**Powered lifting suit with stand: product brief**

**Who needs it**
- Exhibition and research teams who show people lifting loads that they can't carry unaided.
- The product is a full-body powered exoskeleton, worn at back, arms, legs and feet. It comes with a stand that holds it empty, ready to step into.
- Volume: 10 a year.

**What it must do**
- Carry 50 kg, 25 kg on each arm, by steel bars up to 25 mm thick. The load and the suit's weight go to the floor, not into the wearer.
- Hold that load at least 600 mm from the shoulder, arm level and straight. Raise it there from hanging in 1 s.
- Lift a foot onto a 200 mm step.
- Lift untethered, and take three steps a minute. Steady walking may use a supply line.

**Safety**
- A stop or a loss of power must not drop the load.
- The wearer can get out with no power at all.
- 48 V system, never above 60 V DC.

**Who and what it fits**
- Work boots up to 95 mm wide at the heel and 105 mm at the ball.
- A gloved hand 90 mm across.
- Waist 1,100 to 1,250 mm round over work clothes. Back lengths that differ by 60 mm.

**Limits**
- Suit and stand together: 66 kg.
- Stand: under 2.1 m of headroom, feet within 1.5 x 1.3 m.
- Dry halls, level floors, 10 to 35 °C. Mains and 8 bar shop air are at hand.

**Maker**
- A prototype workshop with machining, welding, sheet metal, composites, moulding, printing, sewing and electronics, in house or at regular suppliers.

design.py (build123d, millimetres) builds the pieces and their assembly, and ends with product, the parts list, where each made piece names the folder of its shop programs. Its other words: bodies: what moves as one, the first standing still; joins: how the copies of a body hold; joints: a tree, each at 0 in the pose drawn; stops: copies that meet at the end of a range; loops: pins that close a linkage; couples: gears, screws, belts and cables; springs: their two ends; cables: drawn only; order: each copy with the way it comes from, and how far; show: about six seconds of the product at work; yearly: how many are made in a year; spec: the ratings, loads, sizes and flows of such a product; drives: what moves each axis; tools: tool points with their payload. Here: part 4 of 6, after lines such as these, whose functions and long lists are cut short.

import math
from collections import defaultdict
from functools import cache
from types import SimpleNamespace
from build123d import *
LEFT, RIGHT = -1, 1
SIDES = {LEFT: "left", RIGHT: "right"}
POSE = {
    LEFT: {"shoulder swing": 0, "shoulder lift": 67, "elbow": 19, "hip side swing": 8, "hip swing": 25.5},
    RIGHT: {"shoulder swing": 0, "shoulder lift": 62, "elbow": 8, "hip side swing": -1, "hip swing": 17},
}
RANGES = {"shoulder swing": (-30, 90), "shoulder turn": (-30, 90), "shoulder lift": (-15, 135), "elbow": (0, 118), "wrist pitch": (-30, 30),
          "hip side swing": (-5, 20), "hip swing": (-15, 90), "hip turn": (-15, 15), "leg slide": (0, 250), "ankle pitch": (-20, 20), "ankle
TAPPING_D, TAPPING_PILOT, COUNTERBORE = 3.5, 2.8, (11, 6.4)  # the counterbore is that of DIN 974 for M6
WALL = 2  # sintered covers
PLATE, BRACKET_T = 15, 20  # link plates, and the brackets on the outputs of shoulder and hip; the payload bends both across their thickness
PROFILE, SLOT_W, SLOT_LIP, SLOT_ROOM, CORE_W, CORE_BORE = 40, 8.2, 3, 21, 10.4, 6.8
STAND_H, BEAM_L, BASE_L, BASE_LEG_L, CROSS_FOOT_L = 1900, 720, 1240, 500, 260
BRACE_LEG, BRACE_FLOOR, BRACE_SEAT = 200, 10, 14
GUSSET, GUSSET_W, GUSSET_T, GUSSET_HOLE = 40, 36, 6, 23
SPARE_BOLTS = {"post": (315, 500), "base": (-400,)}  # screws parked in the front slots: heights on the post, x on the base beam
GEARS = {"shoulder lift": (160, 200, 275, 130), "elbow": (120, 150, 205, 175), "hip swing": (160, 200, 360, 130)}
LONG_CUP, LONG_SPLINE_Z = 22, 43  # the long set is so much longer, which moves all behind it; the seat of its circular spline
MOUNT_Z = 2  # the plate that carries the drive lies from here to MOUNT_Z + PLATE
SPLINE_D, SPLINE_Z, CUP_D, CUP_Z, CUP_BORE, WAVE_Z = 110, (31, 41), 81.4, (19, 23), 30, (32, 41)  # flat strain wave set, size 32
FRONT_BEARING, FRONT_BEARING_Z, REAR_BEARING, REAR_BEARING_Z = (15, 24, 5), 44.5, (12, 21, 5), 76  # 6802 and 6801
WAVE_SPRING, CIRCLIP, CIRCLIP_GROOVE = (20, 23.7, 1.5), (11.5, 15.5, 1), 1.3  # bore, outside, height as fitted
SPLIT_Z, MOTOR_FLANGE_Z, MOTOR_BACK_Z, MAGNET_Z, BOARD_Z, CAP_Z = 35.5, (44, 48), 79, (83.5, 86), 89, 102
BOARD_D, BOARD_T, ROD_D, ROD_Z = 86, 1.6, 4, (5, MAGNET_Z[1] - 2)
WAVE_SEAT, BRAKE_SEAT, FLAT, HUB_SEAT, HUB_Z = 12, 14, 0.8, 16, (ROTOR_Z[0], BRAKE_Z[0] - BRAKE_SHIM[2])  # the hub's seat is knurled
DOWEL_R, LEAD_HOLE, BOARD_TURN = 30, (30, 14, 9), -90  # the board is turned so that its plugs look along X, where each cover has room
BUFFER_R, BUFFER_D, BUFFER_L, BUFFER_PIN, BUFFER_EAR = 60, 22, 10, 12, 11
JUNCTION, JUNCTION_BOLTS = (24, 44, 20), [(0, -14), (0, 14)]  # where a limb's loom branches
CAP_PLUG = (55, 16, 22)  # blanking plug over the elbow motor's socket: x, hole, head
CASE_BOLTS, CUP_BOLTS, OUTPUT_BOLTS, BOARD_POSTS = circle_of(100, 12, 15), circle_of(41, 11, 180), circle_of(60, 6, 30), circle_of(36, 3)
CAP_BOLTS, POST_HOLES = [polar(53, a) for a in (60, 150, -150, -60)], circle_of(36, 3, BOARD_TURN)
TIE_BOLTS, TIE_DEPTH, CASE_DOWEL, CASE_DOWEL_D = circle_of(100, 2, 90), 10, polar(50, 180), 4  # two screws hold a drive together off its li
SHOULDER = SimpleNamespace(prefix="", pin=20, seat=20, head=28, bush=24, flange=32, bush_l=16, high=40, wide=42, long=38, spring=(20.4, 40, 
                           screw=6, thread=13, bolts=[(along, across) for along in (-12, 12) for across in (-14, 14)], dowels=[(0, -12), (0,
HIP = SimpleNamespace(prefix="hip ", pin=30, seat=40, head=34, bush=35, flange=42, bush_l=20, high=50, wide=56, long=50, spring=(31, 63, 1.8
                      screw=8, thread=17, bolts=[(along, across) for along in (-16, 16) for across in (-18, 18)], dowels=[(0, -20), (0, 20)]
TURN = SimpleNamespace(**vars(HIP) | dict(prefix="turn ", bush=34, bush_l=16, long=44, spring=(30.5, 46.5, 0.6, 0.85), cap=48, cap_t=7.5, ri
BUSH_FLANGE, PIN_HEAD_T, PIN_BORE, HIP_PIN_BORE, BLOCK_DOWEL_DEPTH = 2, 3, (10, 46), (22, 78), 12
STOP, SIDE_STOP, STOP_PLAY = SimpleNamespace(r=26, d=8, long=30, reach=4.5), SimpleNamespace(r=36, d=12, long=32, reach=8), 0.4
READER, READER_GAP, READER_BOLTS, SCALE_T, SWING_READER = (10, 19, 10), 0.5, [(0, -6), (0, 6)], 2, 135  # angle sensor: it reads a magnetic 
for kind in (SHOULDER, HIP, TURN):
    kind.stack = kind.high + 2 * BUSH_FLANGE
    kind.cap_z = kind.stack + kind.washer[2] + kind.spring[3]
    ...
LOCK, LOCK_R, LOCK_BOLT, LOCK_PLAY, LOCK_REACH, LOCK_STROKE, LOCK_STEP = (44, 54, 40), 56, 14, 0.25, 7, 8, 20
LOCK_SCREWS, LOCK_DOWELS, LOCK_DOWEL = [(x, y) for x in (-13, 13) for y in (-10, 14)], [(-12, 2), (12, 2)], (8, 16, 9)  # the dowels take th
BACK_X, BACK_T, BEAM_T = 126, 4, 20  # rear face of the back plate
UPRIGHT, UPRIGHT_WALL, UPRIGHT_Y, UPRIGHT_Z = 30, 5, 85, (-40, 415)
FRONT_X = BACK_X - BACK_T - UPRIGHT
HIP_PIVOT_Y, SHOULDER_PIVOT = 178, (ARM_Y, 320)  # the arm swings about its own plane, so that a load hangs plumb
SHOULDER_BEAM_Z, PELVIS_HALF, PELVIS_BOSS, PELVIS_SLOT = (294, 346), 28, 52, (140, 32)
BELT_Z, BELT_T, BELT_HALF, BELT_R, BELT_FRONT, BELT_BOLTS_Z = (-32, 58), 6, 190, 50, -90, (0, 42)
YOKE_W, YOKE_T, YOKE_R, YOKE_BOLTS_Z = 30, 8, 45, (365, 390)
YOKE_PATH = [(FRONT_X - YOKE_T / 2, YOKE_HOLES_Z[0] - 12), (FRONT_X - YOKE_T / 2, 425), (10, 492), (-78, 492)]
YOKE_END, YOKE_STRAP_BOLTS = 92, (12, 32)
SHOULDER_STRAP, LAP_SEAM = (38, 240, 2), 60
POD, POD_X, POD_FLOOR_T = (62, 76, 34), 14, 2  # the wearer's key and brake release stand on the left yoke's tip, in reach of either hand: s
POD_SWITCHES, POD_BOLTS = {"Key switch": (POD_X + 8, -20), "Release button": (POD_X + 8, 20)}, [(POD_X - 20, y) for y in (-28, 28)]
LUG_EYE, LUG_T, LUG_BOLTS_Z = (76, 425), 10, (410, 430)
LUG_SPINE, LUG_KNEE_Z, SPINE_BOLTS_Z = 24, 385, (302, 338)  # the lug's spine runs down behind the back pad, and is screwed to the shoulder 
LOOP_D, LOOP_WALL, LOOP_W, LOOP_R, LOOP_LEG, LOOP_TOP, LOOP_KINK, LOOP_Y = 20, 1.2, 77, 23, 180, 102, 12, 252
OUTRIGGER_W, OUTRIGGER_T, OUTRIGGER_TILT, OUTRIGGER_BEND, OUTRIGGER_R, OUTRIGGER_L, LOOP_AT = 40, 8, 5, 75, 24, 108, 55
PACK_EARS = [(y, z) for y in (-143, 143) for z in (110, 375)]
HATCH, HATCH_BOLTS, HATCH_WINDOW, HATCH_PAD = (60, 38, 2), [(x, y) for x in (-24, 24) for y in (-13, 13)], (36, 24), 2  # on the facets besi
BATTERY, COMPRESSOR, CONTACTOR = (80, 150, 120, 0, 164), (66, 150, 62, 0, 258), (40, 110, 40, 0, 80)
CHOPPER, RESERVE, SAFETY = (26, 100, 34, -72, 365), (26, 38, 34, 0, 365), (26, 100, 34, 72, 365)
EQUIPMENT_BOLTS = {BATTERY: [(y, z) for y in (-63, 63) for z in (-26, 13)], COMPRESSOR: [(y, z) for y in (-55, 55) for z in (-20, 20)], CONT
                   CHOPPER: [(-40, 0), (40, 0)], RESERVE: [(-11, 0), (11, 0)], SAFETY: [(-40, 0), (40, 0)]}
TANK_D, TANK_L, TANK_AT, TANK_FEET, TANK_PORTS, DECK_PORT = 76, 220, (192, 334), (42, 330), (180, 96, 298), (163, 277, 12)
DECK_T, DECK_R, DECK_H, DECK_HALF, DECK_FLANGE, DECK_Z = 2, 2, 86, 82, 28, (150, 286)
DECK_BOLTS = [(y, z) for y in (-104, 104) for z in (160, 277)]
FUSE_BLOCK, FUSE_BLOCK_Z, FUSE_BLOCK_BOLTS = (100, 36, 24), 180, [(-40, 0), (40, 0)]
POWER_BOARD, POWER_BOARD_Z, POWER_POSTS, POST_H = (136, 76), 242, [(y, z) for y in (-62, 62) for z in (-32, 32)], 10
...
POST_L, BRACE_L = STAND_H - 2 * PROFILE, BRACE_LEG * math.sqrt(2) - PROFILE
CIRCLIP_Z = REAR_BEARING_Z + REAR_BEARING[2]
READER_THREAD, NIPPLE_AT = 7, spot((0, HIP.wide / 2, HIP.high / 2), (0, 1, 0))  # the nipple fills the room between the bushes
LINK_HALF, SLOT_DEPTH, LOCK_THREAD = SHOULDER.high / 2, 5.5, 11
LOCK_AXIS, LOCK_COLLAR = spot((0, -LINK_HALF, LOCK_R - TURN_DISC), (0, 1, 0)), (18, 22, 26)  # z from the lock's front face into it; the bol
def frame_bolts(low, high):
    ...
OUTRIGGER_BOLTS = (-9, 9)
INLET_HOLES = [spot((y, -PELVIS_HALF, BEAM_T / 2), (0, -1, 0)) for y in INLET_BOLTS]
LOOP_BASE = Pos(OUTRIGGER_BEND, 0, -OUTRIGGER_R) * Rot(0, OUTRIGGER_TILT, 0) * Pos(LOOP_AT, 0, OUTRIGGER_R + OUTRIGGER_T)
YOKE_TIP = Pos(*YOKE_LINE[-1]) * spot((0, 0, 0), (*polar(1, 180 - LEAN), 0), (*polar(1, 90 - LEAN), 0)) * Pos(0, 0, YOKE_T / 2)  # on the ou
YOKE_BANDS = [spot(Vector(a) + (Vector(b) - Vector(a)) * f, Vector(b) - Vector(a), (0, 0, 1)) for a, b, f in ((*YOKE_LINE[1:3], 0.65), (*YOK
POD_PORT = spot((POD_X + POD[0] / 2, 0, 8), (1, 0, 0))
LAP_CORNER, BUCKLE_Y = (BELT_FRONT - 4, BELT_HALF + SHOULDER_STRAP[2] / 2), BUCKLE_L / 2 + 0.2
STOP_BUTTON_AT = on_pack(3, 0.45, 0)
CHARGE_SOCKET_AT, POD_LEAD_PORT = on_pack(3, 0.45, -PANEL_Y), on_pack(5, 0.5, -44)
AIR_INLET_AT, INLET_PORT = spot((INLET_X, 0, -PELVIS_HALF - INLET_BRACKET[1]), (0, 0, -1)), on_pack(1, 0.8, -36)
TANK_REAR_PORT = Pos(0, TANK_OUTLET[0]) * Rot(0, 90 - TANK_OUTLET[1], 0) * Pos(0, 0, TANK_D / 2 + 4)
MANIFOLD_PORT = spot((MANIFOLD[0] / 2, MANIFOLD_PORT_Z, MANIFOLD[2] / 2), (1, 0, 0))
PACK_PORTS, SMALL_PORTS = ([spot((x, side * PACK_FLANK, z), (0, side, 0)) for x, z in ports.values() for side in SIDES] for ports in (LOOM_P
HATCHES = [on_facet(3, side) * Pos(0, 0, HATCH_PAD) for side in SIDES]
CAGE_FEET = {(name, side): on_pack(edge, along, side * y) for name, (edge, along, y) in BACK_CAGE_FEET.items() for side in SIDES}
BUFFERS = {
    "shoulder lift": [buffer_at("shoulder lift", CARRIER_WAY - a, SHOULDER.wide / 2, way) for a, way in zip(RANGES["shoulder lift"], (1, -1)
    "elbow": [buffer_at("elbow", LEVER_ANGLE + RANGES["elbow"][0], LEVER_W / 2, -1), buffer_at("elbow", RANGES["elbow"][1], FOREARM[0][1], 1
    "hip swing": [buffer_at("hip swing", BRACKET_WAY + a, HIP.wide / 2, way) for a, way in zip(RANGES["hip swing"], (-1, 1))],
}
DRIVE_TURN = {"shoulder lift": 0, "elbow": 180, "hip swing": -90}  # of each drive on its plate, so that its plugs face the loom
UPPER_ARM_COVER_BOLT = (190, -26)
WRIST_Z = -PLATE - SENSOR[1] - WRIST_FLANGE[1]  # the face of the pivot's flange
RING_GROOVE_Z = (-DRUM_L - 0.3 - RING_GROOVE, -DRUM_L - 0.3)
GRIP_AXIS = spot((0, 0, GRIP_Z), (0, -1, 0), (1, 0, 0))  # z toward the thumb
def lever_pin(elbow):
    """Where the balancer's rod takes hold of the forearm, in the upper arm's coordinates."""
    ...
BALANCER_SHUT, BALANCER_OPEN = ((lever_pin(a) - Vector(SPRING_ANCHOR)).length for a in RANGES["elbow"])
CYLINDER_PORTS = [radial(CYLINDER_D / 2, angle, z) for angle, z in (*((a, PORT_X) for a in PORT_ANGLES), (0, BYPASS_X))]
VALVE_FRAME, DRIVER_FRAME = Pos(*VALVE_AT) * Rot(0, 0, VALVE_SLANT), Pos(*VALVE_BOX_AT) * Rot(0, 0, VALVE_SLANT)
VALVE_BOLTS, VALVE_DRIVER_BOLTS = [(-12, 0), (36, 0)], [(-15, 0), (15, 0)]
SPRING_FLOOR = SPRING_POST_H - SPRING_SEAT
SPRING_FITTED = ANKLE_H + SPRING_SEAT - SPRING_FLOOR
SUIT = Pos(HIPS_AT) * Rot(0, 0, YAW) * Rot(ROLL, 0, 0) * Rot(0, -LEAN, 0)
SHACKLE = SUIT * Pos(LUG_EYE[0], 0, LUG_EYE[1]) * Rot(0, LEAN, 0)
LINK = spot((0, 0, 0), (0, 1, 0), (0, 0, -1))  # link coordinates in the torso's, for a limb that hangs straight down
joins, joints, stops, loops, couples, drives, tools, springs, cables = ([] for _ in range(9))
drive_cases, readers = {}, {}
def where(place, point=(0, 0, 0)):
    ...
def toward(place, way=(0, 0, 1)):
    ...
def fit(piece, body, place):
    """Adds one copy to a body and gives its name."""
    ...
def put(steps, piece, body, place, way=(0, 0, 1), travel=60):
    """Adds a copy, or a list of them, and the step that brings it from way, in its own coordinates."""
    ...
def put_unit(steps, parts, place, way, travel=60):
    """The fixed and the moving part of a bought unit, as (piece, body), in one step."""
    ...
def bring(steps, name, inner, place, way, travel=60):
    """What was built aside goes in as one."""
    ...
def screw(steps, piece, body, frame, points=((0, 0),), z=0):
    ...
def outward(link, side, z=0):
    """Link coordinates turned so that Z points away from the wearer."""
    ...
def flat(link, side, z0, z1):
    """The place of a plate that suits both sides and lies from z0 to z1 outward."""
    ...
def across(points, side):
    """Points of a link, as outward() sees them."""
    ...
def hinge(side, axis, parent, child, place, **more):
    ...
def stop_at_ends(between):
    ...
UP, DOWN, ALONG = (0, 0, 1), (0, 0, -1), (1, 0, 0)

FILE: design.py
def build_stand(steps):
    half, mid = PROFILE / 2, STAND_H - PROFILE / 2
    quarter = [Rot(0, 0, a) for a in (0, 90, 180, 270)]
    foot_at = [BASE_L / 2, half + BASE_LEG_L] * 2
    rails = {"base": ("Base beam", Pos(0, 0, half)), "leg 1": ("Base leg", quarter[1] * Pos(half + BASE_LEG_L / 2, 0, half)), "leg 3": ("Base leg", quarter[3] * Pos(half + BASE_LEG_L / 2, 0, half)),
             "post": ("Post", spot((0, 0, STAND_H / 2), (1, 0, 0), UP)), "beam": ("Top beam", Pos(0, 0, mid))}
    rails |= {f"foot {k}": ("Cross foot", quarter[k] * Pos(foot_at[k] + half, 0, half) * Rot(0, 0, 90)) for k in range(4)}
    arms = ["base", "leg 1", "base", "leg 3"]
    # An inside corner: its place, with x along the face of the first rail and z along that of the second
    upright = [(quarter[k] * Pos(half, 0, PROFILE), arms[k], "post") for k in range(4)]
    top = [(quarter[k] * spot((half, 0, STAND_H - PROFILE), DOWN, ALONG), "beam", "post") for k in (0, 2)]
    level = [(quarter[k] * spot((half, -half, half), (0, -1, 0), ALONG), "base", arms[k - 1]) for k in (0, 2)]
    ends = [(quarter[k] * spot((foot_at[k], way * half, half), (0, way, 0), (-1, 0, 0)), arms[k], f"foot {k}") for k in range(4) for way in (-1, 1)]
    nuts = defaultdict(list)

    def seats(inside, reach):
        place, first, second = inside
        pair = [place * Pos(reach, 0, 0), place * spot((0, 0, reach), ALONG, UP)]
        for rail, at in zip((first, second), pair):
            nuts[rail].append(at)
        return pair

    gussets = [(inside[0], seats(inside, GUSSET_HOLE)) for inside in upright + top + level + ends]
    reach = BRACE_L / math.sqrt(2)
    braces = [(inside[0] * spot((reach / 2, 0, reach / 2), (1, 0, 1), (1, 0, -1)), seats(inside, reach)) for inside in upright + top + level]
    spares = {"post": [spot((0, -half, z), (0, -1, 0), UP) for z in SPARE_BOLTS["post"]], "base": [spot((x, -half, half), (0, -1, 0), ALONG) for x in SPARE_BOLTS["base"]]}
    for name, (piece, place) in rails.items():
        inner = []
        put(inner, piece, "frame", place)
        inner.append({"put": [fit("Slot nut", "frame", at) for at in nuts[name] + spares.get(name, [])], "from": toward(place, ALONG), "travel": STAND_H})
        bring(steps, f"stand {name}", inner, Location(), UP, 100)
    for place, pair in gussets:
        put(steps, "Gusset", "frame", place, (1, 0, 1))
        put(steps, "Button screw M8x16", "frame", [at * Pos(0, 0, GUSSET_T) for at in pair], travel=45)
    for place, pair in braces:
        put(steps, "Brace", "frame", place)
        put(steps, "Screw M8x20", "frame", [at * Pos(0, 0, BRACE_FLOOR) for at in pair], travel=50)
    put(steps, "Button screw M8x12", "frame", spares["post"] + spares["base"], travel=20)


def build_drive(steps, side, axis, case, output, front_at, turned):
    """A joint drive on the plate that steps has already: front_at is its place on the case's body, turned that on the output's."""
    name, longer = f"{SIDES[side]} {axis}", LONG_CUP * (axis != "elbow")
    at, rotor, unit, spindle, motor = front_at * Pos(0, 0, longer), name + " rotor", [], [], []
    long_dowel, tie_screw, case_screw = (60, "Screw M4x35", "Screw M4x60") if longer else (40, "Screw M4x25", "Screw M4x40")

    def own(piece):
        """The hips use the shoulders' long gear set."""
        return "Shoulder " + piece.lower() if longer else piece

    housing = put(unit, own("Gear housing"), case, front_at)
    clock = put(unit, f"Hardened dowel {CASE_DOWEL_D}x{long_dowel}", case, at * Pos(*CASE_DOWEL, MOTOR_FLANGE_Z[1] - long_dowel))
    outer, inner = put_unit(unit, [("Crossed roller outer ring", case), ("Crossed roller inner ring", output)], front_at, UP)
    flange = put(unit, "Output flange", output, turned, DOWN)
    joins.append([put(unit, "Hardened dowel 6x16", output, turned * Pos(DOWEL_R, 0, -8), DOWN), flange, "press"])
    put(unit, "Bearing nut", case, front_at)
    put(unit, "Clamp disc", output, turned)
    flexspline = put(unit, own("Flexspline"), output, turned)
    screw(unit, "Screw M6x20", output, turned, CUP_BOLTS, CUP_Z[1])
    put(unit, own("Circular spline"), case, front_at)

    shaft = put(spindle, "Rotor shaft", rotor, at)
    hub = put(spindle, "Rotor hub", rotor, at)
    magnets = put(spindle, "Motor rotor", rotor, at)
    put(spindle, "Brake shim", rotor, at * Pos(0, 0, HUB_Z[1]))
    disc = put(spindle, "Brake disc", rotor, at)
    front = put_unit(spindle, [("Front bearing inner ring", rotor), ("Front bearing outer ring", case)], at * Pos(0, 0, FRONT_BEARING_Z), DOWN)

    shell = put(motor, "Motor housing", case, at)
    rear = put_unit(motor, [("Rear bearing inner ring", rotor), ("Rear bearing outer ring", case)], at * Pos(0, 0, REAR_BEARING_Z), DOWN)
    put(motor, "Brake body", case, at, DOWN)
    put(motor, "Board post", case, [at * Pos(x, y, MOTOR_BACK_Z) for x, y in POST_HOLES])
    stator = put(motor, "Motor stator", case, at, DOWN)

    # The shaft's bare front end stands on the anvil, and a sleeve through the housing's rear opening presses on the rear bearing's inner ring alone
    bring(spindle, name + " motor", motor, at, UP)
    spindle.append({"put": [fit("Circlip", rotor, at * Pos(0, 0, CIRCLIP_Z))], "in_place": "opened"})
    put(spindle, "Wave spring", case, at * Pos(0, 0, FRONT_BEARING_Z - WAVE_SPRING[2]), DOWN)
    put(spindle, "Middle plate", case, at, DOWN)
    wave = put(spindle, own("Wave generator"), rotor, at, DOWN)
    bring(unit, name + " rotor", spindle, at, UP)
    screw(unit, tie_screw, case, at, TIE_BOLTS, MOTOR_FLANGE_Z[1])
    ring = put(unit, "Ring magnet", rotor, at * Pos(0, 0, MAGNET_Z[0]))
    encoder = put(unit, own("Encoder rod"), output, front_at * Pos(0, 0, ROD_Z[0]), travel=90 + longer)
    magnet = put(unit, "Encoder magnet", output, at * Pos(0, 0, ROD_Z[1]))
    put(unit, "Driver board", case, at * Pos(0, 0, BOARD_Z) * Rot(0, 0, BOARD_TURN))
    screw(unit, "Screw M3x6", case, at, POST_HOLES, BOARD_Z + BOARD_T)
    bring(steps, name + " drive", unit, at, UP)
    drive_cases[name] = case, at
    screw(steps, case_screw, case, at, CASE_BOLTS, MOTOR_FLANGE_Z[1])

    joins.extend([a, b, "press"] for a, b in ((hub, shaft), (front[0], shaft), (rear[0], shaft), (outer, housing), (inner, flange), (clock, housing)))
    joins.extend([a, b, "glue"] for a, b in ((magnets, hub), (disc, shaft), (wave, shaft), (rear[1], shell), (stator, shell), (ring, shaft), (encoder, flange), (magnet, encoder)))
    return [stator, magnets], [wave, flexspline]


def drive_joint(side, axis, parent, child, link, case, parts, **more):
    name, (motor, gear), (ratio, rated, peak, speed) = hinge(side, axis, parent, child, link, **more), parts, GEARS[axis]
    joints.append({"name": name + " rotor", "type": "hinge", "on": case, "moves": name + " rotor", "at": where(link), "axis": toward(link)})
    couples.append({"follows": name + " rotor", "drive": name, "ratio": -ratio if case == parent else ratio, "between": gear, "unit": True})
    drives.append({"joint": name, "by": motor, "rated": rated, "peak": peak, "speed": speed, "brake": True})


def put_buffers(steps, axis, plate, body, link, side):
    """Two dowels with sleeves stand on the plate's inner face, just beyond the joint's range."""
    faces = [outward(link * Pos(x, y), side, MOUNT_Z) * FLIP for x, y in BUFFERS[axis]]
    dowels = put(steps, f"Hardened dowel {BUFFER_PIN}x20", body, [face * Pos(0, 0, BUFFER_L + 0.2 - 20) for face in faces], travel=20)
    joins.extend([dowel, plate, "press"] for dowel in dowels)
    joins.extend([sleeve, dowel, "press"] for sleeve, dowel in zip(put(steps, "Buffer", body, faces, travel=20), dowels))


def put_junction(steps, body, place):
    put(steps, "Junction", body, place)
    screw(steps, "Button screw M4x20", body, place * FLIP, JUNCTION_BOLTS, PLATE)


SHARED = {"Turn thrust washer": "Hip thrust washer", "Wrist thrust washer": "Thrust washer", "Wrist end washer": "End washer"}


def of(kind, piece):
    """The name of a pivot's piece."""
    name = (kind.prefix + piece).capitalize()
    return SHARED.get(name, name)


def put_pin(steps, seat_copy, body, pivot, kind):
    joins.append([put(steps, of(kind, "Pivot pin"), body, pivot, DOWN, kind.seat + kind.journal + 10), seat_copy, "press"])


def put_bushes(steps, hub, body, pivot, kind, stop=STOP, way=1):
    """Bushes and stop dowel of the link that turns on the pin at pivot; gives the dowel."""
    pressed = put(steps, of(kind, "Pivot bush"), body, [pivot, pivot * Pos(0, 0, kind.stack) * FLIP], DOWN, 30)
    pressed.append(put(steps, f"Hardened dowel {stop.d}x{stop.long}", body, pivot * Pos(way * stop.r, 0, -stop.reach), DOWN, 40))
    joins.extend([copy, hub, "press"] for copy in pressed)
    return pressed[-1]


def retain(steps, body, link, pivot, kind, reader=None):
    """The screw draws the end washer onto the pin's end, which loads the disc spring; an angle sensor may stand at reader degrees. Gives the pair that rubs."""
    face = pivot * Pos(0, 0, kind.stack + kind.washer[2])
    washer = put(steps, of(kind, "Thrust washer"), link, face * FLIP, DOWN, 10)
    spring = put(steps, of(kind, "Disc spring"), body, face, travel=10)
    cap = put(steps, of(kind, "End washer"), body, pivot * Pos(0, 0, kind.cap_z), travel=10)
    screw(steps, "Button screw M8x16", body, pivot, z=kind.cap_z + kind.cap_t)
    if reader is not None:
        joins.append([put(steps, of(kind, "Angle ring"), body, pivot * Pos(0, 0, kind.cap_z), travel=12), cap, "glue"])
        readers[link] = pivot * Rot(0, 0, reader) * Pos(kind.reader, 0, BUSH_FLANGE + kind.high)
        put(steps, "Angle sensor", link, readers[link], travel=15)
        screw(steps, "Screw M3x16", link, readers[link], READER_BOLTS, READER[2])
    return [spring, washer]


def put_block(steps, piece, body, pivot, kind, stop=STOP, way=1):
    """A pivot block with its bushes, dowelled and screwed to the plate that steps has already; gives the block and its stop dowel."""
    inner, block = [], pivot * Pos(0, 0, BUSH_FLANGE)
    hub, end = put(inner, piece, body, block), block * spot((kind.long, 0, kind.high / 2), ALONG, UP)
    dowel = put_bushes(inner, hub, body, pivot, kind, stop, way)
    joins.extend([pin, hub, "press"] for pin in put(inner, "Hardened dowel 8x20", body, [end * Pos(x, y, -10.5) for x, y in kind.dowels], travel=20))
    if kind is HIP:
        put(inner, "Grease nipple", body, block * NIPPLE_AT, travel=15)
    bring(steps, dowel + " block", inner, block, (-1, 0, 0))
    screw(steps, kind.fixing, body, end, kind.bolts, kind.plate)
    return hub, dowel


def put_lock(steps, link, body, bolt, place):
    """A solenoid bolt, dowelled and screwed to the swing link; gives its two parts."""
    d, long, deep = LOCK_DOWEL
    joins.extend([dowel, link, "press"] for dowel in put(steps, f"Hardened dowel {d}x{long}", body, [place * Pos(x, y, -deep) for x, y in LOCK_DOWELS], travel=20))
    parts = put_unit(steps, [("Lock body", body), ("Lock bolt", bolt)], place, UP)
    screw(steps, "Screw M5x50", body, place, LOCK_SCREWS, LOCK[2])
    return parts


def lock_joint(body, bolt, place, parts):
    axis = place * LOCK_AXIS
    joints.append({"name": bolt, "type": "slide", "on": body, "moves": bolt, "at": where(axis, (0, 0, LOCK_COLLAR[1] / 2)), "axis": toward(axis), "range": [0, LOCK_STROKE]})
    stop_at_ends(parts)
    drives.append({"joint": bolt, "by": parts, "rated": 25, "peak": 60, "speed": 200})


def shoulder_pivot(side, swing=0):
    return SUIT * Pos(BACK_X + BEAM_T, side * SHOULDER_PIVOT[0], SHOULDER_PIVOT[1]) * Rot(side * swing, 0, 0)


def hip_pivot(side, swing=0):
    return SUIT * Pos(BACK_X + BEAM_T, side * HIP_PIVOT_Y, 0) * Rot(side * swing, 0, 0)


def on_frame(x):
    """Coordinates of the back frame's plates: (y, z) of the torso, at the depth x."""
    return SUIT * spot((x, 0, 0), ALONG, (0, 1, 0))


def in_front(x):
    """The same, seen from the wearer; the frame's patterns are alike on both sides."""
    return SUIT * spot((x, 0, 0), (-1, 0, 0), (0, -1, 0))


def sideways(y):
    """Coordinates of pieces that lie in (x, z) of the torso."""
    return SUIT * spot((0, y, 0), (0, -1, 0), ALONG)


BUCKLE, TANK = {LEFT: "Buckle plug", RIGHT: "Buckle socket"}, SUIT * Pos(TANK_AT[0], 0, TANK_AT[1])
DECK_WALLS = {side: SUIT * spot((SIDE_UNIT_AT[0], side * DECK_HALF, SIDE_UNIT_AT[1]), (0, side, 0), ALONG) for side in SIDES}
POD_AT = sideways(LEFT * UPRIGHT_Y) * YOKE_TIP * Pos(0, 0, SHOULDER_STRAP[2] + POD_FLOOR_T)


def build_pod(steps):
    inner = []
    put(steps, "Pod floor", "frame", POD_AT * Pos(0, 0, -POD_FLOOR_T))
    screw(steps, "Button screw M5x12", "frame", POD_AT, [(x, 0) for x in YOKE_STRAP_BOLTS])
    pod = put(inner, "Switch pod", "frame", POD_AT)
    joins.append([put(inner, "Small grommet", "frame", POD_AT * POD_PORT, travel=8), pod, "press"])
    for piece, point in POD_SWITCHES.items():
        put(inner, piece, "frame", POD_AT * Pos(*point, POD[2]))
        put(inner, "Panel nut M16", "frame", POD_AT * Pos(*point, POD[2] - WALL) * FLIP, travel=45)
    bring(steps, "pod", inner, POD_AT, UP, 40)
    screw(steps, "Tapping screw 3.5x9.5", "frame", POD_AT * FLIP, POD_BOLTS, POD_FLOOR_T)

def build_torso(steps):
    front = BACK_X - BACK_T
    put(steps, "Back plate", "frame", on_frame(front))
    uprights = put(steps, "Upright", "frame", [SUIT * Pos(front - UPRIGHT / 2, side * UPRIGHT_Y, 0) for side in SIDES], (-1, 0, 0))
    beams = {}
    for piece, pivot, kind in (("Pelvis beam", hip_pivot, HIP), ("Shoulder beam", shoulder_pivot, SHOULDER)):
        inner = []
        beams[piece] = put(inner, piece, "frame", on_frame(BACK_X))
        for side in SIDES:
            put_pin(inner, beams[piece], "frame", pivot(side) * spot((0, 0, 0), ALONG), kind)
        bring(steps, piece.lower(), inner, SUIT, ALONG)
    put(steps, "Screw M8x25", "frame", [in_front(front - UPRIGHT_WALL) * Pos(y, z) for y, z in frame_bolts(*UPRIGHT_Z)])
    lug = put(steps, "Hanger lug", "frame", sideways(LUG_T / 2), (-1, 0, 0))
    screw(steps, "Screw M5x16", "frame", on_frame(BACK_X), [(0, z) for z in LUG_BOLTS_Z])
    screw(steps, "Screw M5x35", "frame", on_frame(BACK_X + BEAM_T), [(0, z) for z in SPINE_BOLTS_Z])
    shackle = put(steps, "Shackle", "frame", SHACKLE)
    joins.append([put(steps, "Shackle pin", "frame", SHACKLE * spot((0, 0, 0), (0, -1, 0)), travel=55), lug, "linked"])
    put(steps, "Inlet bracket", "frame", SUIT * Pos(0, 0, -PELVIS_HALF - INLET_BRACKET[1]), DOWN)
    put(steps, "Screw M5x16", "frame", [on_frame(BACK_X) * at * Pos(0, 0, INLET_BRACKET[1]) for at in INLET_HOLES], travel=22)
    put(steps, "Air inlet", "frame", SUIT * AIR_INLET_AT)
    put(steps, "Panel nut M16", "frame", SUIT * AIR_INLET_AT * Pos(0, 0, -INLET_BRACKET[1]) * FLIP, travel=25)

    for piece, unit in (("Battery", BATTERY), ("Compressor", COMPRESSOR), ("Contactor", CONTACTOR), ("Brake chopper", CHOPPER), ("Reserve battery", RESERVE), ("Safety controller", SAFETY)):
        put(steps, piece, "frame", on_frame(BACK_X) * Pos(unit[3:]))
        screw(steps, "Button screw M5x12", "frame", in_front(front) * Pos(-unit[3], unit[4]), EQUIPMENT_BOLTS[unit])
    put(steps, "Air tank", "frame", TANK, ALONG)
    put(steps, "Air fitting", "frame", TANK * TANK_REAR_PORT)
    screw(steps, "Screw M6x30", "frame", in_front(BACK_X), [(side * TANK_FEET[0], TANK_FEET[1]) for side in SIDES])
    inner, board = [], on_frame(BACK_X + DECK_H - DECK_T) * Pos(0, POWER_BOARD_Z)
    deck = put(inner, "Deck", "frame", SUIT)
    joins.extend([post, deck, "press"] for post in put(inner, "Clinch standoff", "frame", [board * Pos(p) for p in POWER_POSTS], DOWN, 20))
    for side, piece in ((LEFT, "Air manifold"), (RIGHT, "Computer")):
        put(inner, piece, "frame", DECK_WALLS[side])
        screw(inner, "Button screw M4x8", "frame", DECK_WALLS[side] * FLIP, [(0, z) for z in SIDE_UNIT_BOLTS], DECK_T)
    put(inner, "Air fitting", "frame", DECK_WALLS[LEFT] * MANIFOLD_PORT)
    put(inner, "Fuse block", "frame", fuses := on_frame(BACK_X + DECK_H) * Pos(0, FUSE_BLOCK_Z))
    screw(inner, "Button screw M4x8", "frame", fuses * FLIP, FUSE_BLOCK_BOLTS, DECK_T)
    put(inner, "Power board", "frame", board * Pos(0, 0, POST_H))
    screw(inner, "Screw M3x6", "frame", board, POWER_POSTS, POST_H + BOARD_T)
    bring(steps, "deck", inner, SUIT, ALONG, 100)
    screw(steps, "Button screw M4x8", "frame", on_frame(BACK_X + DECK_T), DECK_BOLTS)

    inner, wall = [], 1.2 * WALL
    shell = put(inner, "Pack shell", "frame", SUIT)
    for piece, ports in (("Grommet", PACK_PORTS), ("Small grommet", SMALL_PORTS + [POD_LEAD_PORT])):
        joins.extend([grommet, shell, "press"] for grommet in put(inner, piece, "frame", [SUIT * port for port in ports], travel=10))
    put(inner, "Back cage", "frame", SUIT, (0.25, 0, 1))
    for foot in CAGE_FEET.values():
        at = SUIT * foot * FLIP * Pos(0, 0, wall)
        inner.append({"put": [fit("Tapping screw 3.5x13", "frame", at)], "path": [[20 * v for v in toward(at)], [-220 * v for v in toward(SUIT, ALONG)]]})
    for piece, nut, at in (("Stop button", "Panel nut M22", STOP_BUTTON_AT), ("Charge socket", "Panel nut M16", CHARGE_SOCKET_AT)):
        put(inner, piece, "frame", SUIT * at)
        put(inner, nut, "frame", SUIT * at * Pos(0, 0, -wall) * FLIP, travel=45)
    for hatch in HATCHES:
        put(inner, "Pack hatch", "frame", SUIT * hatch)
        screw(inner, "Tapping screw 3.5x9.5", "frame", SUIT * hatch, HATCH_BOLTS, HATCH[2])
    bring(steps, "pack", inner, SUIT, ALONG, 200)
    screw(steps, "Button screw M4x8", "frame", on_frame(BACK_X + 4), PACK_EARS)

    inner = []
    belt = put(inner, "Waist belt", "frame", SUIT)
    for side, half in BUCKLE.items():
        one, at = [], outward(SUIT * Pos(0, 0, sum(BELT_Z) / 2), side)
        clip = put(one, half, "frame", at * spot((LAP_CORNER[0] + SHOULDER_STRAP[2] / 2, BUCKLE_Y, 0), (-1, 0, 0), (0, 1, 0)))
        one.append({"put": [strap := fit("Lap strap", "frame", at)], "in_place": "threaded"})
        bring(inner, f"{SIDES[side]} lap strap", one, at, (0, 1, 0))
        joins.extend([[strap, belt, "sew"], [clip, strap, "clamp"]])
    bring(steps, "belt", inner, SUIT, (-1, 0, 0))
    points = [(side * UPRIGHT_Y, z) for side in SIDES for z in BELT_BOLTS_Z]
    put(steps, "Wide washer M5", "frame", [in_front(FRONT_X - BELT_T) * Pos(p) for p in points])
    screw(steps, "Button screw M5x12", "frame", in_front(FRONT_X - BELT_T), points, 1.2)
    pad = put(steps, "Back pad", "frame", in_front(FRONT_X))
    joins.extend([pad, upright, "glue"] for upright in uprights)  # on self-adhesive hook-and-loop tape, so that it comes off for the screws behind it
    for side in SIDES:
        yoke_at, tip = sideways(side * UPRIGHT_Y), sideways(side * UPRIGHT_Y) * YOKE_TIP
        yoke = put(steps, "Shoulder yoke", "frame", yoke_at, (-1, 0, 0))
        screw(steps, "Button screw M5x16", "frame", in_front(FRONT_X - YOKE_T), [(-side * UPRIGHT_Y, z) for z in YOKE_BOLTS_Z])
        joins.append([put(steps, "Shoulder pad", "frame", SUIT * spot((-29, side * UPRIGHT_Y, YOKE_PATH[-1][1] - YOKE_T / 2), DOWN, ALONG), travel=20), yoke, "glue"])
        for band in YOKE_BANDS:
            steps.append({"put": [tape := fit("Yoke band", "frame", yoke_at * band)], "in_place": "wound"})
            joins.append([tape, yoke, "tie"])
        inner = []
        strap = put(inner, "Shoulder strap", "frame", tip)
        joins.append([put(inner, BUCKLE[side], "frame", tip * Pos(-62, 0), (-1, 0, 0), 170), strap, "clamp"])
        bring(steps, f"{SIDES[side]} strap", inner, tip, UP)
        if side == LEFT:
            build_pod(steps)
        else:
            put(steps, "Wide washer M5", "frame", [tip * Pos(x, 0, SHOULDER_STRAP[2]) for x in YOKE_STRAP_BOLTS])
            screw(steps, "Button screw M5x10", "frame", tip, [(x, 0) for x in YOKE_STRAP_BOLTS], SHOULDER_STRAP[2] + 1.2)

        inner, arm = [], SUIT * spot((BACK_X + BEAM_T / 2, side * LOOP_Y, SHOULDER_BEAM_Z[1]), UP, (-1, 0, 0))
        put(inner, "Outrigger", "frame", arm)
        feet = put(inner, "Loop foot", "frame", [arm * LOOP_BASE * Pos(way * LOOP_W / 2, 0) for way in (-1, 1)])
        screw(inner, "Button screw M8x20", "frame", arm * LOOP_BASE * FLIP, [(way * LOOP_W / 2, 0) for way in (-1, 1)], OUTRIGGER_T)
        loop = put(inner, "Shoulder loop", "frame", arm * LOOP_BASE * spot((0, 0, 5), (0, -1, 0), ALONG), (0, 1, 0))
        joins.extend([loop, foot, "glue"] for foot in feet)
        bring(steps, f"{SIDES[side]} loop", inner, SUIT, UP)
        screw(steps, "Screw M6x20", "frame", arm, [(0, y) for y in OUTRIGGER_BOLTS], OUTRIGGER_T)
    return beams, shackle


def build_arm(steps, side, beam):
    word, pose = SIDES[side], POSE[side]
    swing, swing_lock, turn_lock, carrier, upper, fore, cuff, grip, tube, plunger = (
        f"{word} {b}" for b in ("swing link", "swing lock", "turn lock", "carrier", "upper arm", "forearm", "wrist", "grip", "balancer tube", "balancer rod"))
    root = shoulder_pivot(side, pose["shoulder swing"])
    swing_pivot = root * spot((0, 0, 0), ALONG, UP)
    swing_link = root * spot((PIVOT_X - BACK_X - BEAM_T, 0, 0), UP, (0, -side, 0))
    turn_pivot = swing_link * spot((TURN_OFFSET, 0, LINK_LOW), DOWN, (-1, 0, 0))
    shoulder = root * Pos(SHOULDER_AT[0] - BACK_X - BEAM_T, 0, SHOULDER_AT[1] - SHOULDER_PIVOT[1]) * LINK
    upper_arm = shoulder * Rot(0, 0, pose["shoulder lift"])
    elbow = upper_arm * Pos(UPPER_ARM_L, 0)
    forearm = elbow * Rot(0, 0, pose["elbow"])
    lift_drive, elbow_drive = (outward(link * Rot(0, 0, DRIVE_TURN[axis]), side) for link, axis in ((upper_arm, "shoulder lift"), (elbow, "elbow")))
    locks = {swing_lock: root * spot((PIVOT_X - BACK_X - BEAM_T, 0, TURN_DISC), UP, (0, -1, 0)),
             turn_lock: swing_link * spot((TURN_OFFSET, side * TURN_DISC, LINK_LOW + LINK_HALF), (0, side, 0), (-side, 0, 0))}
    out, inward, arm = (0, 0, side), (0, 0, -side), []

    plate = put(arm, "Upper arm", upper, flat(upper_arm, side, MOUNT_Z, MOUNT_Z + PLATE))
    put_buffers(arm, "shoulder lift", plate, upper, upper_arm, side)
    put_buffers(arm, "elbow", plate, upper, elbow, side)
    lift_parts = build_drive(arm, side, "shoulder lift", upper, carrier, lift_drive, outward(shoulder, side))
    elbow_parts = build_drive(arm, side, "elbow", upper, fore, elbow_drive, outward(forearm, side))
    put_junction(arm, upper, outward(upper_arm * Pos(ARM_JUNCTION), side, MOUNT_Z + PLATE))

    inner = []
    put(inner, "Shoulder carrier", carrier, flat(shoulder, side, -BRACKET_T, 0))
    block, turn_stop = put_block(inner, f"Shoulder block {word}", carrier, turn_pivot, SHOULDER, way=-1)
    bring(arm, carrier, inner, shoulder, inward)
    screw(arm, "Screw M6x30", carrier, outward(shoulder, side) * FLIP, OUTPUT_BOLTS, BRACKET_T)

    hand, inner = [], []
    link = put(hand, "Forearm", fore, flat(forearm, side, -PLATE, 0))
    sensor = outward(forearm * Pos(SENSOR_AT), side, -PLATE) * FLIP
    put(hand, "Force sensor", fore, sensor)
    screw(hand, "Button screw M4x20", fore, outward(forearm * Pos(SENSOR_AT), side), SENSOR_BOLTS)
    wrist_pivot = sensor * Pos(0, 0, SENSOR[1] + WRIST_FLANGE[1])
    stub = put(inner, "Wrist pivot", fore, wrist_pivot)
    joins.append([wrist_stop := put(inner, f"Hardened dowel {WRIST_STOP.d}x{WRIST_STOP.long}", fore, wrist_pivot * Pos(-WRIST_STOP.r, 0, WRIST_STOP.reach - WRIST_STOP.long)), stub, "press"])
    bring(hand, f"{word} wrist pivot", inner, wrist_pivot, UP)
    screw(hand, "Countersunk screw M4x12", fore, wrist_pivot, SENSOR_BOLTS)
    inner, wrist = [], forearm * spot((DRUM_X[1], DRUM_AT[0], side * DRUM_AT[1]), ALONG, (0, 1, 0))
    drum = put(inner, f"Wrist drum {word}", cuff, forearm)
    inner.append({"put": [fit("Guide strip", cuff, wrist * Pos(0, 0, z)) for z in GUIDE_STRIPS_Z], "in_place": "wound"})
    inner.append({"put": [felt := fit("Felt ring", cuff, wrist * Pos(0, 0, FELT_Z))], "in_place": "wound"})
    bring(hand, cuff, inner, forearm, inward, 30)
    wrist_friction = retain(hand, fore, cuff, wrist_pivot, WRIST)
    inner = []
    sleeve = put(inner, "Wrist sleeve", grip, wrist)
    handle = put(inner, "Grip", grip, fist := wrist * Rot(0, 0, 90 - 90 * side))
    put(inner, "Button screw M4x12", grip, [wrist * radial(COLLAR_D / 2 + SADDLE_T - 1, a, COLLAR_L / 2) for a in SADDLE_BOLTS], travel=20)
    for piece, at in (("Grip switch", Pos(0, 0, GRIP_Z + GRIP_D / 2)), ("Thumb stop", GRIP_AXIS * Pos(0, 0, GRIP_HALF))):
        joins.append([put(inner, piece, grip, fist * at), handle, "glue"])
    bring(hand, grip, inner, wrist, UP, 110)
    hand.append({"put": [fit("Sleeve ring", grip, wrist * Pos(0, 0, RING_GROOVE_Z[1] - SLEEVE_RING[2]))], "in_place": "wound"})
    put(hand, f"Hand loop {word}", fore, forearm * Pos(0, 0, side * HAND_LOOP_D / 2), out)
    screw(hand, "Countersunk screw M5x25", fore, outward(forearm, side), across(HAND_LOOP_BOLTS, side), HAND_LOOP_D)
    put(hand, f"Forearm cover {word}", fore, forearm, out)
    put(hand, "Screw M4x12", fore, [outward(forearm * Pos(p), side, 4) for p in FOREARM_COVER_BOLTS])
    put(hand, "Loom holder", fore, forearm * Pos(0, 0, -side * (PLATE + HOLDER[1] / 2)), inward)
    put(hand, "Screw M4x25", fore, [outward(forearm * Pos(p), side, -PLATE - HOLDER[1]) * FLIP for p in HOLDER_BOLTS], travel=31)
    joins.append([put(hand, "Hook pin", fore, forearm * spot((FOREARM_L, HOOK_PIN[2], -side * PLATE / 2), ALONG), travel=70), link, "snap"])
    bring(arm, fore, hand, forearm, inward)
    screw(arm, "Button screw M6x25", fore, outward(forearm, side) * FLIP, OUTPUT_BOLTS, PLATE)

    anchor, pin = Vector(SPRING_ANCHOR), lever_pin(pose["elbow"])
    ends = [upper_arm * Pos(p.X, p.Y, side * SPRING_Z) * Rot(0, 0, math.degrees(math.atan2(pin.Y - anchor.Y, pin.X - anchor.X))) for p in (anchor, pin)]
    for piece, body, end, z in (("Long spring post", upper, ends[0], MOUNT_Z), ("Short spring post", fore, ends[1], -PLATE)):
        put(arm, piece, body, outward(end, side, z - SPRING_Z) * FLIP)
    halves = [fit("Balancer tube", tube, ends[0]), fit("Balancer rod", plunger, ends[1])]
    arm.append({"put": halves, "from": toward(upper_arm, inward), "travel": 30})
    for piece, body, end in (("Screw M6x45", upper, ends[0]), ("Button screw M6x30", fore, ends[1])):
        face = outward(end, side) * FLIP * Pos(0, 0, SPRING_EYE[2] / 2 + 0.4)
        put(arm, "Washer M6", body, face)
        screw(arm, piece, body, face, z=1.6)

    cover = put(arm, f"Upper arm cover {word}", upper, upper_arm, out, 120)
    put(arm, "Screw M4x12", upper, outward(upper_arm * Pos(UPPER_ARM_COVER_BOLT), side, MOUNT_Z + PLATE + 4), travel=80)
    cap = put(arm, "Elbow cap", upper, elbow_drive)
    joins.append([put(arm, "Elbow ring", upper, outward(elbow, side, CAP_Z) * Rot(0, 0, 90 - 90 * side)), cap, "glue"])
    joins.append([put(arm, "Cap plug", upper, elbow_drive * Pos(CAP_PLUG[0], 0, CAP_Z), travel=10), cap, "snap"])
    joins.append([put(arm, "Breather", upper, outward(upper_arm * Pos(BREATHER_AT), side, SHOULDER_TOP), travel=10), cover, "press"])
    hatch = outward(upper_arm * Pos(SERVICE_PLATE[3], 0), side, SHOULDER_TOP)
    put(arm, "Service plate", upper, hatch)
    screw(arm, "Tapping screw 3.5x9.5", upper, hatch, SERVICE_BOLTS, SERVICE_PLATE[2])
    ports = [upper_arm * spot((x, y, side * z), way) for (x, y, z), way in ARM_PORTS.values()]
    joins.extend([grommet, cover, "press"] for grommet in put(arm, "Grommet", upper, ports, travel=10))
    put(arm, "Screw M3x6", upper, [at * Pos(x, y, MOTOR_FLANGE_Z[1] + 2.5) for at in (lift_drive * Pos(0, 0, LONG_CUP), elbow_drive) for x, y in CAP_BOLTS])

    inner = []
    swinger = put(inner, f"Swing link {word}", swing, swing_link)
    put_pin(inner, swinger, swing, turn_pivot, SHOULDER)
    swing_stop = put_bushes(inner, swinger, swing, swing_pivot, SHOULDER)
    solenoids = {bolt: put_lock(inner, swinger, swing, bolt, place) for bolt, place in locks.items()}
    bring(steps, swing, inner, SUIT, ALONG)
    retain(steps, "frame", swing, swing_pivot, SHOULDER, side * SWING_READER)
    bring(steps, f"{word} arm", arm, turn_pivot, UP, 55)
    retain(steps, swing, carrier, turn_pivot, SHOULDER, 0)

    # The locks are drawn back only while the force sensor and the drives feel no load; with a load, and without current, their springs put them into the next hole
    for bolt, place in locks.items():
        lock_joint(swing, bolt, place, solenoids[bolt])
    hinge(side, "shoulder swing", "frame", swing, root * spot((PIVOT_X - BACK_X - BEAM_T, 0, 0), (side, 0, 0)), holds_by=[solenoids[swing_lock][1], beam], after={swing_lock: LOCK_STROKE})
    stop_at_ends((swing_stop, beam))
    # The controller reads the swing, the turn and the hip's side swing, and brakes a drive before the drum comes within 25 of a leg or of the shoulder loop.
    # The arm works on the swing's plumb hole, outside the hip; as with a bare arm, the hand then passes the thigh in front, or at 20 degrees out beside it
    hinge(side, "shoulder turn", swing, carrier, turn_pivot * spot((0, 0, SHOULDER.journal / 2), (0, 0, -side)), holds_by=[solenoids[turn_lock][1], block],
          after={swing_lock: LOCK_STROKE, turn_lock: LOCK_STROKE, f"{word} shoulder swing": 3 * LOCK_STEP, f"{word} shoulder lift": -60})
    stop_at_ends((turn_stop, swinger))
    locked = {f"{word} shoulder swing": 0, f"{word} shoulder turn": 0}
    beside_leg = {swing_lock: LOCK_STROKE, f"{word} shoulder swing": LOCK_STEP, f"{word} leg slide": STROKE, f"{word} hip side swing": -POSE[side]["hip side swing"]}
    drive_joint(side, "shoulder lift", carrier, upper, shoulder, upper, lift_parts, after=locked | beside_leg)
    drive_joint(side, "elbow", upper, fore, elbow, upper, elbow_parts, after=locked | {f"{word} shoulder lift": -15})
    hinge(side, "wrist pitch", fore, cuff, forearm * Pos(*SENSOR_AT, side * (WRIST_Z - WRIST.stack / 2)), holds_by=wrist_friction)
    stop_at_ends((wrist_stop, drum))
    hinge(side, "grip roll", cuff, grip, wrist * Pos(0, 0, FELT_Z), holds_by=[felt, sleeve])
    stop_at_ends((handle, drum))
    now = (pin - anchor).length
    joints.append({"name": tube, "type": "hinge", "on": upper, "moves": tube, "at": where(ends[0]), "axis": toward(ends[0])})
    joints.append({"name": plunger, "type": "slide", "on": tube, "moves": plunger, "at": where(ends[0], (140, 0, 0)), "axis": toward(ends[0], ALONG), "range": [BALANCER_SHUT - now - 1, BALANCER_OPEN - now + 1]})
    loops.append({"between": [plunger, fore], "at": where(ends[1]), "axis": toward(ends[1])})
    hook = where(forearm, (*HOOK_AT, -side * PLATE / 2))
    tools.append({"on": link, "at": hook, "payload_kg": 25})
    return list(locks.values()), upper_arm, forearm, fist

def build_leg(steps, side, beam):
    word, pose = SIDES[side], POSE[side]
    yoke, bracket, thigh, shank, cross, foot = (f"{word} {b}" for b in ("hip yoke", "leg bracket", "thigh", "shank", "ankle cross", "foot"))
    root = hip_pivot(side, pose["hip side swing"])
    side_pivot = root * spot((0, 0, 0), ALONG, (0, side, 0))
    hip = root * Pos(-BACK_X - BEAM_T, side * (HIP_Y - HIP_PIVOT_Y), 0) * LINK
    swung = hip * Rot(0, 0, pose["hip swing"])
    column = swung * spot((LEG_DROP, LEG_OFFSET, side * TURN.long), ALONG, (0, 1, 0))
    turn_pivot = column * spot((0, 0, HEAD_X), DOWN, (0, -side, 0))
    ankle = column * spot((0, 0, ANKLE_X), DOWN, (-1, 0, 0))  # x to the back, y to the right, z up
    sole = ankle * Pos(0, 0, -CROSS_PINS - FORK_PIN - FORK_BASE)
    drive = outward(hip * Rot(0, 0, DRIVE_TURN["hip swing"]), side)
    out, inward, leg = (0, 0, side), (0, 0, -side), []

    hip_plate = put(leg, "Hip plate", yoke, flat(hip, side, MOUNT_Z, MOUNT_Z + PLATE))
    put_buffers(leg, "hip swing", hip_plate, yoke, hip, side)
    _, side_stop = put_block(leg, "Pivot block", yoke, side_pivot, HIP, SIDE_STOP)
    parts = build_drive(leg, side, "hip swing", yoke, bracket, drive, outward(swung, side))
    put_junction(leg, yoke, drive * Pos(HIP_JUNCTION_X, 0, MOUNT_Z + PLATE))

    strut_steps, inner = [], []
    spar = put(strut_steps, "Outer tube", thigh, column)
    head = put(inner, "Leg head", thigh, column * Pos(0, 0, HEAD_X))
    put_pin(inner, head, thigh, turn_pivot, HIP)
    cylinder = put_unit(inner, [("Leg cylinder", thigh), ("Piston rod", shank)], column, UP)
    screw(inner, "Screw M5x45", thigh, column * Pos(0, 0, HEAD_X + HEAD_SINK) * FLIP, CYLINDER_BOLTS)
    put(inner, "Rod foot", shank, column, travel=30)
    bring(strut_steps, f"{word} cylinder", inner, column, DOWN, 840)
    joins.append([head, spar, "glue"])
    inner = []
    tube = put(inner, "Inner tube", shank, column)
    joins.append([put(inner, "Upper guide bush", shank, column, DOWN), tube, "press"])
    put(inner, "Set screw M3x3", shank, [column * radial(INNER_TUBE[0] / 2 + 1.4, a, BUSH_PIN_X) for a in TUBE_BOLT_ANGLES], travel=10)
    bring(strut_steps, f"{word} inner tube", inner, column, UP, 420)
    inner = []
    collar = put(inner, "Guide collar", thigh, column)
    joins.append([put(inner, "Lower guide bush", thigh, column, DOWN), collar, "press"])
    bring(strut_steps, f"{word} guide", inner, column, UP, 440)
    put(strut_steps, "Guide key", thigh, column * radial(KEY_R, 180, KEY_X), travel=20)
    joins.append([*(put(strut_steps, piece, thigh, column, DOWN, 490) for piece in ("Lower thigh cage", f"Upper thigh cage {word}")), "glue"])
    put(strut_steps, "Button screw M5x20", thigh, [column * radial(r, a, z) for a in TUBE_BOLT_ANGLES for z, _, r in CAGE_RINGS])
    put(strut_steps, "Air fitting", thigh, [column * port for port in CYLINDER_PORTS[:2]])
    put(strut_steps, "Bypass valve", thigh, column * CYLINDER_PORTS[2])
    joins.append([put(strut_steps, "Small grommet", thigh, column * radial(OUTER_TUBE[0] / 2, 180, PORT_X), travel=8), spar, "press"])
    bellows = put(strut_steps, "Bellows", shank, column * Pos(0, 0, BELLOWS_X[0]), UP, 400)
    bands = [fit("Upper cuff clamp", thigh, column * Pos(0, 0, BELLOWS_X[0])), fit("Lower cuff clamp", shank, column * Pos(0, 0, BELLOWS_X[1] - 3 - CUFF_CLAMP[0]))]
    strut_steps.append({"put": bands, "in_place": "wound"})
    joins.append([bands[1], bellows, "clamp"])
    inner = []
    put(inner, "Shank plug", shank, column)
    put(inner, "Foot washer", shank, column * Pos(0, 0, ROD_FOOT_END), DOWN, 30)
    upper_fork = put(inner, "Ankle fork", shank, column * Pos(0, 0, PLUG_X[2]) * Rot(0, 0, 90))
    screw(inner, "Screw M5x35", shank, column * Pos(0, 0, PLUG_X[1]) * FLIP, [(0, -FORK_BOLT), (0, FORK_BOLT)])
    bring(strut_steps, f"{word} plug", inner, column, UP, 40)
    put(strut_steps, "Button screw M5x25", shank, [column * radial(INNER_TUBE[0] / 2, a, PLUG_BOLTS_X) for a in TUBE_BOLT_ANGLES], travel=31)
    joins.append([bellows, tube, "press"])
    springs.append({"copy": bellows, "from": [thigh, where(column, (0, 0, BELLOWS_X[0]))], "to": [shank, where(column, (0, 0, BELLOWS_X[1]))]})

    block = put(strut_steps, "Ankle cross", cross, ankle, DOWN)
    joins.append([put(strut_steps, "Hardened dowel 10x45", shank, ankle * spot((0, -22.5, 0), (0, 1, 0))), upper_fork, "press"])
    inner = []
    plate = put(inner, f"Sole {word}", foot, sole)
    lower_fork = put(inner, "Ankle fork", foot, sole)
    screw(inner, "Countersunk screw M5x20", foot, sole * FLIP, [(-FORK_BOLT, 0), (FORK_BOLT, 0)], SOLE_T)
    put(inner, "Spring seat", foot, sole)
    screw(inner, "Button screw M4x12", foot, sole, SEAT_BOLTS, BINDING_T)
    cells, middle, top = [sole * Pos(x, y) for x, y in across(CELLS, side)], sole * Pos(0, (side - 1) * FOOT_Y), FOOT_GAP + FOOT_PLATE_T
    put(inner, "Load cell", foot, [cell * Pos(0, 0, -CELL_POCKET) for cell in cells])
    put(inner, "Countersunk screw M5x8", foot, [cell * FLIP * Pos(0, 0, SOLE_T) for cell in cells], travel=14)
    joins.append([put(inner, "Foot gasket", foot, middle), plate, "glue"])
    put(inner, "Foot plate", foot, middle * Pos(0, 0, FOOT_GAP))
    put(inner, "Countersunk screw M5x8", foot, [cell * Pos(0, 0, top) for cell in cells], travel=14)
    joins.append([put(inner, "Tread", foot, outward(sole * Pos(0, 0, -SOLE_T - TREAD_T / 2), side, -TREAD_T / 2), inward), plate, "glue"])
    put(inner, f"Binding {word}", foot, sole * Pos(0, 0, top))
    screw(inner, "Button screw M4x8", foot, sole, across(BINDING_BOLTS, side), top + BINDING_T)
    for x, lean in STRAPS:
        strap = sole * Pos(x, side * FOOT_Y, top + STRAP_LUG) * Rot(0, lean, 0)
        put(inner, "Instep strap", foot, strap)
        put(inner, "Tapping screw 3.5x13", foot, [strap * spot((0, way * (FOOT_HALF + INSTEP_T), 0), (0, way, 0)) for way in (-1, 1)], travel=19)
    for point, spring in zip(ANKLE_SPRINGS, put(inner, "Ankle spring", foot, [sole * Pos(x, y, SPRING_FLOOR) for x, y in ANKLE_SPRINGS])):
        springs.append({"copy": spring, "from": [foot, where(sole, (*point, SPRING_FLOOR))], "to": [shank, where(sole, (*point, SPRING_FLOOR + SPRING_FITTED))]})
    bring(strut_steps, foot, inner, ankle, DOWN, 80)
    joins.append([put(strut_steps, "Hardened dowel 10x45", foot, ankle * spot((-22.5, 0, -CROSS_PINS), ALONG), DOWN), lower_fork, "press"])

    inner, valves = [], swung * Pos(LEG_DROP, LEG_OFFSET, side * (TURN.long + VALVE_Z))
    valve_plate = put(inner, "Valve plate", thigh, flat(valves, side, 0, VALVE_PLATE_T))
    joins.append([put(inner, "Small grommet", thigh, outward(valves * Pos(VALVE_LEAD_HOLE[:2]), side, VALVE_PLATE_T), travel=8), valve_plate, "press"])
    for piece, frame, bolts in (("Leg valve", VALVE_FRAME, VALVE_BOLTS), ("Valve driver", DRIVER_FRAME, VALVE_DRIVER_BOLTS)):
        put(inner, piece, thigh, outward(valves * frame, side, VALVE_PLATE_T))
        screw(inner, "Button screw M4x10", thigh, outward(valves * frame, side) * FLIP, bolts)
    put(inner, "Air fitting", thigh, [outward(valves * VALVE_FRAME * Pos(port), side, VALVE_PLATE_T) * FLIP for port in VALVE_PORTS])
    bring(strut_steps, f"{word} valves", inner, valves, out)
    screw(strut_steps, "Tapping screw 3.5x13", thigh, outward(valves, side), across([boss[:2] for boss in VALVE_BOSSES], side), VALVE_PLATE_T)
    put(strut_steps, f"Valve cover {word}", thigh, valves * Pos(0, 0, side * VALVE_PLATE_T), out)
    put(strut_steps, "Screw M4x8", thigh, [outward(valves * Pos(p), side, VALVE_PLATE_T + 4) for p in VALVE_COVER_BOLTS])

    inner = []
    put(inner, f"Leg bracket {word}", bracket, swung * Pos(0, 0, -side * BRACKET_T))
    _, turn_stop = put_block(inner, "Turn block", bracket, turn_pivot, TURN)
    bring(strut_steps, bracket, inner, column, DOWN, 70)
    turn_friction = retain(strut_steps, thigh, bracket, turn_pivot, TURN)
    bush = drive * Pos(HIP_BUSH_X, 0, MOUNT_Z + PLATE) * Rot(0, 0, 90 - 90 * side)
    joins.append([put(leg, "Twin grommet", yoke, bush), hip_plate, "glue"])
    put(leg, "Hip cover", yoke, drive, travel=120)
    put(leg, "Screw M3x6", yoke, [drive * Pos(x, y, MOTOR_FLANGE_Z[1] + LONG_CUP + 2.5) for x, y in CAP_BOLTS])
    bring(leg, f"{word} strut", strut_steps, swung, inward, 9)
    screw(leg, "Screw M6x25", bracket, outward(swung, side) * FLIP, OUTPUT_BOLTS, BRACKET_T - COUNTERBORE[1])
    bring(steps, f"{word} leg", leg, SUIT, ALONG, 70)
    side_friction = retain(steps, "frame", yoke, side_pivot, HIP, 0)

    raised = {"after": {f"{word} leg slide": STROKE}}
    # The disc spring holds the lifted leg with some 23 N m; on one foot the suit stands on this pivot's inner stop, which carries it past the wearer
    hinge(side, "hip side swing", "frame", yoke, root * spot((HIP.journal / 2, 0, 0), (side, 0, 0)), holds_by=side_friction, **raised)
    stop_at_ends((side_stop, beam))
    drive_joint(side, "hip swing", yoke, bracket, hip, yoke, parts)
    # The turn slips at 0.5 N m on the lifted leg, and at some 5 N m under the whole suit with its load
    hinge(side, "hip turn", bracket, thigh, turn_pivot * Pos(0, 0, HIP.journal / 2), holds_by=turn_friction, **raised)
    stop_at_ends((turn_stop, head))
    joints.append({"name": f"{word} leg slide", "type": "slide", "on": thigh, "moves": shank, "at": where(column, (0, 0, OUTER_X[1])), "axis": toward(column, DOWN), "range": list(RANGES["leg slide"])})
    stop_at_ends(cylinder)
    # 50 mm bore: 1370 N at the 7 bar of the regulator, 1570 N with the regulator at its 8 bar. The brake is the oil lock in the rod, shut without current
    drives.append({"joint": f"{word} leg slide", "by": cylinder, "rated": 1370, "peak": 1570, "speed": 500, "brake": True})
    hinge(side, "ankle pitch", shank, cross, ankle * spot((0, 0, 0), (0, 1, 0)), **raised)
    stop_at_ends((block, upper_fork))
    hinge(side, "ankle roll", cross, foot, ankle * spot((0, 0, -CROSS_PINS), ALONG), **raised)
    stop_at_ends((block, lower_fork))
    return drive, column, valves * Pos(0, 0, side * VALVE_PLATE_T), sole


order, suit = [], []
build_stand(order)
beams, shackle = build_torso(suit)
ARMS = {side: build_arm(suit, side, beams["Shoulder beam"]) for side in SIDES}
LEGS = {side: build_leg(suit, side, beams["Pelvis beam"]) for side in SIDES}
bring(order, "suit", suit, Location(), (-1, 0, 0.1), 600)
order.append({"put": [strap := fit("Hanging strap", "frame", Location())], "in_place": "tied"})
joins += [[strap, "Top beam-1", "tie"], [strap, shackle, "tie"]]


# ---------------------------------------------------------------- cables and air tubes
# Motors, 48 V, 84 A rated and 126 A at their peak: battery -> 100 A fuse -> contactor -> fuse block -> a 25 A fuse and a pair of 4 mm2 for each driver -> its XT30 plug -> MR30 plug -> motor.
#   The computer keeps the sum under the battery's 108 A. The chopper, behind the contactor, burns what a sinking load sends back, from 57 V.
# Control, 48 V 7 A: the battery's second output, fused 7.5 A inside its case -> 0.75 mm2 -> safety controller. All thin wiring lies behind fuses of 3 A or less, or on inputs limited to 20 mA:
#   keyed rail, 0.75 mm2 -> power board -> a 1 A fuse and 5 V for the computer (1.6 A), a 3 A fuse for the compressor (2 A), which the manifold's pressure switch starts,
#   and back to the supply terminal of the controller's safety outputs, each fused electronically with 3 A:
#   a rail for each arm -> power board -> 2 A fuse -> its drivers' logic, gate supply and brakes (0.33 A each) and its two shoulder locks (0.25 A each);
#   the legs' rail -> power board -> a 2 A fuse for each hip's driver and brake, and a 2 A fuse and 24 V for the valve amplifiers (0.8 A each, with valve, oil lock, position transducer
#   and load cells), force sensors (0.05 A) and angle sensors (0.02 A), with a 1 A fuse for each limb; and the contactor's coil, whose mirror contact is read back.
#   The motors can't feed these rails: when one falls, its bridges lose their drive, and its brakes, bolts and oil locks set.
# Safety inputs, two channels each: thumb stop and enabling switch -> the grip's lead -> arm junction -> arm loom -> the fuse block's signal ways -> a lead of that arm's own -> safety controller;
#   the stop button on the pack, and the key and the release button on the left shoulder yoke, by their own leads. The controller talks to the computer by CAN.
#   An enabling switch that is let go or clenched drops only its own arm's rail: that arm holds its load, the legs go on following the wearer, and it starts again when he takes hold.
#   A stop button drops both arms at once. The legs stay powered until the load cells feel both feet on the floor, 1.5 s at most; then their rail and the contactor fall. The key resets it.
#   With the motors off, the release button feeds both arms' rails from the reserve battery while it is held, and at its next press the legs' rail, never all three;
#   the limbs sink against their shorted windings.
#   When the main supply fails in mid-step, the reserve battery takes over the legs' rail at once, and the power board feeds the computer from that rail too,
#   until the load cells feel the lifted foot on the floor, 1.5 s at most. The hips' brakes and the standing leg's oil lock stay set, so that this takes some 50 W of its 72 W.
#   With no current at all, the wearer presses the bypass valve on the front of each thigh to let that leg down, pulls his hands out of the sleeves and opens his straps.
# 54.6 V 5 A: charger -> charge socket -> the battery's protection board.
# Air, 8 bar: shop hose -> inlet with its check valve -> manifold <-> tank <- compressor; 7 bar: manifold -> leg valves -> both ends of each cylinder.
#   The compressor keeps the legs up and gives some five steps a minute; steady walking takes the hose.

SLEEVE, AIR = "black rubber", "#1b1b1d plastic"


def cable(d, finish, *runs):
    """Each run is a body, a place, a mirror (1 or -1 for x, y, z) and points with their directions: (x, y, z, dx, dy, dz)."""
    through = [[body, where(place, tuple(m * v for m, v in zip(flip, p[:3]))), toward(place, tuple(m * v for m, v in zip(flip, p[3:])))] for body, place, flip, *points in runs for p in points]
    cables.append({"d": d, "finish": finish, "through": through})


SAME, BOARD_TOP, FUSES_X = (1, 1, 1), BACK_X + DECK_H - DECK_T + POST_H + BOARD_T, BACK_X + DECK_H + FUSE_BLOCK[2] / 2
PACK, FUSES_END, FUSES_TOP = ("frame", SUIT, SAME), FUSE_BLOCK[0] / 2, FUSES_X + FUSE_BLOCK[2] / 2
BATTERY_BACK, TOP_ROW = BACK_X + BATTERY[0], BACK_X + SAFETY[0]


def under_battery(y):
    """From the contactor's face round the battery's lower edge."""
    return (BACK_X + CONTACTOR[0], y, 82, *ALONG), (BATTERY_BACK + 3.7, y, 102.2, 0.5, 0, 1)


def over_tank(y):
    """From behind the power board to the top row of units."""
    return (252, y, 306, -0.05, 0, 1), (226, y, 370, -1, 0, 0.8), (TOP_ROW, y, 377, -1, 0, 0)


for way, finish in ((1, "red rubber"), (-1, SLEEVE)):
    pole = ("frame", SUIT, (1, way, 1))
    cable(8, finish, (*pole, (184, BATTERY[1] / 2, 132, 0, 1, 0), (164, 104, 106, -0.7, -0.2, -1), (142, CONTACTOR[1] / 2, 80, 0, -1, 0)))
    cable(8, finish, (*pole, *under_battery(12), (FUSES_X, 12, FUSE_BLOCK_Z - FUSE_BLOCK[1] / 2, *UP)))
cable(5, SLEEVE, (*PACK, (FUSES_TOP, -14, 192, *ALONG), (262, -22, 236, 0.1, -0.1, 1), *over_tank(-30)))
cable(4, SLEEVE, ("frame", SUIT * CHARGE_SOCKET_AT, SAME, (0, 0, -18, *DOWN)), (*PACK, (266, -52, 250, -0.2, 0.1, -1), (240, -30, 158, -0.5, 0.1, -1), (BATTERY_BACK, -28, 132, -1, 0, 0)))
# To the safety controller: from the battery's control output, contactor, power board, both arms' stop and enabling ways, stop button, computer, reserve battery and the pod on the left shoulder yoke
cable(4, SLEEVE, (*PACK, (BATTERY_BACK, 28, 132, *ALONG), (241, 30, 160, 0.45, 0, 1), (268, 32, 230, 0.1, 0, 1), *over_tank(32)))
cable(4, SLEEVE, (*PACK, *under_battery(36), (241, 36, 160, 0.45, 0, 1), (268, 39, 230, 0.1, 0, 1), *over_tank(39)))
cable(5, SLEEVE, (*PACK, (BOARD_TOP + 8, 0, 228, *ALONG), (254, 26, 256, 0.1, 1, 1), *over_tank(47)))
for side, y in ((LEFT, 55), (RIGHT, 62)):
    cable(4, SLEEVE, (*PACK, (FUSES_TOP, side * 32, 193, *ALONG), (258, 26 + side * 26, 222, 0.2, 0.6 - 0.5 * side, 0.8), *over_tank(y)))
cable(4, SLEEVE, ("frame", SUIT * STOP_BUTTON_AT, SAME, (0, 0, -42, *DOWN)), (*PACK, (240, 22, 304, 0, 1, 0.3), (236, 62, 340, -0.2, 0.5, 1), (214, 70, 372, -1, 0, 0.6), (TOP_ROW, 70, 377, -1, 0, 0)))
cable(3, SLEEVE, (*PACK, (160, 94, SIDE_UNIT_AT[1] + COMPUTER[1] / 2, *UP), (162, 120, 306, 0, 0.3, 1), (168, 118, 352, 0, -0.2, 1), (TOP_ROW, 112, 372, -1, 0, 0)))
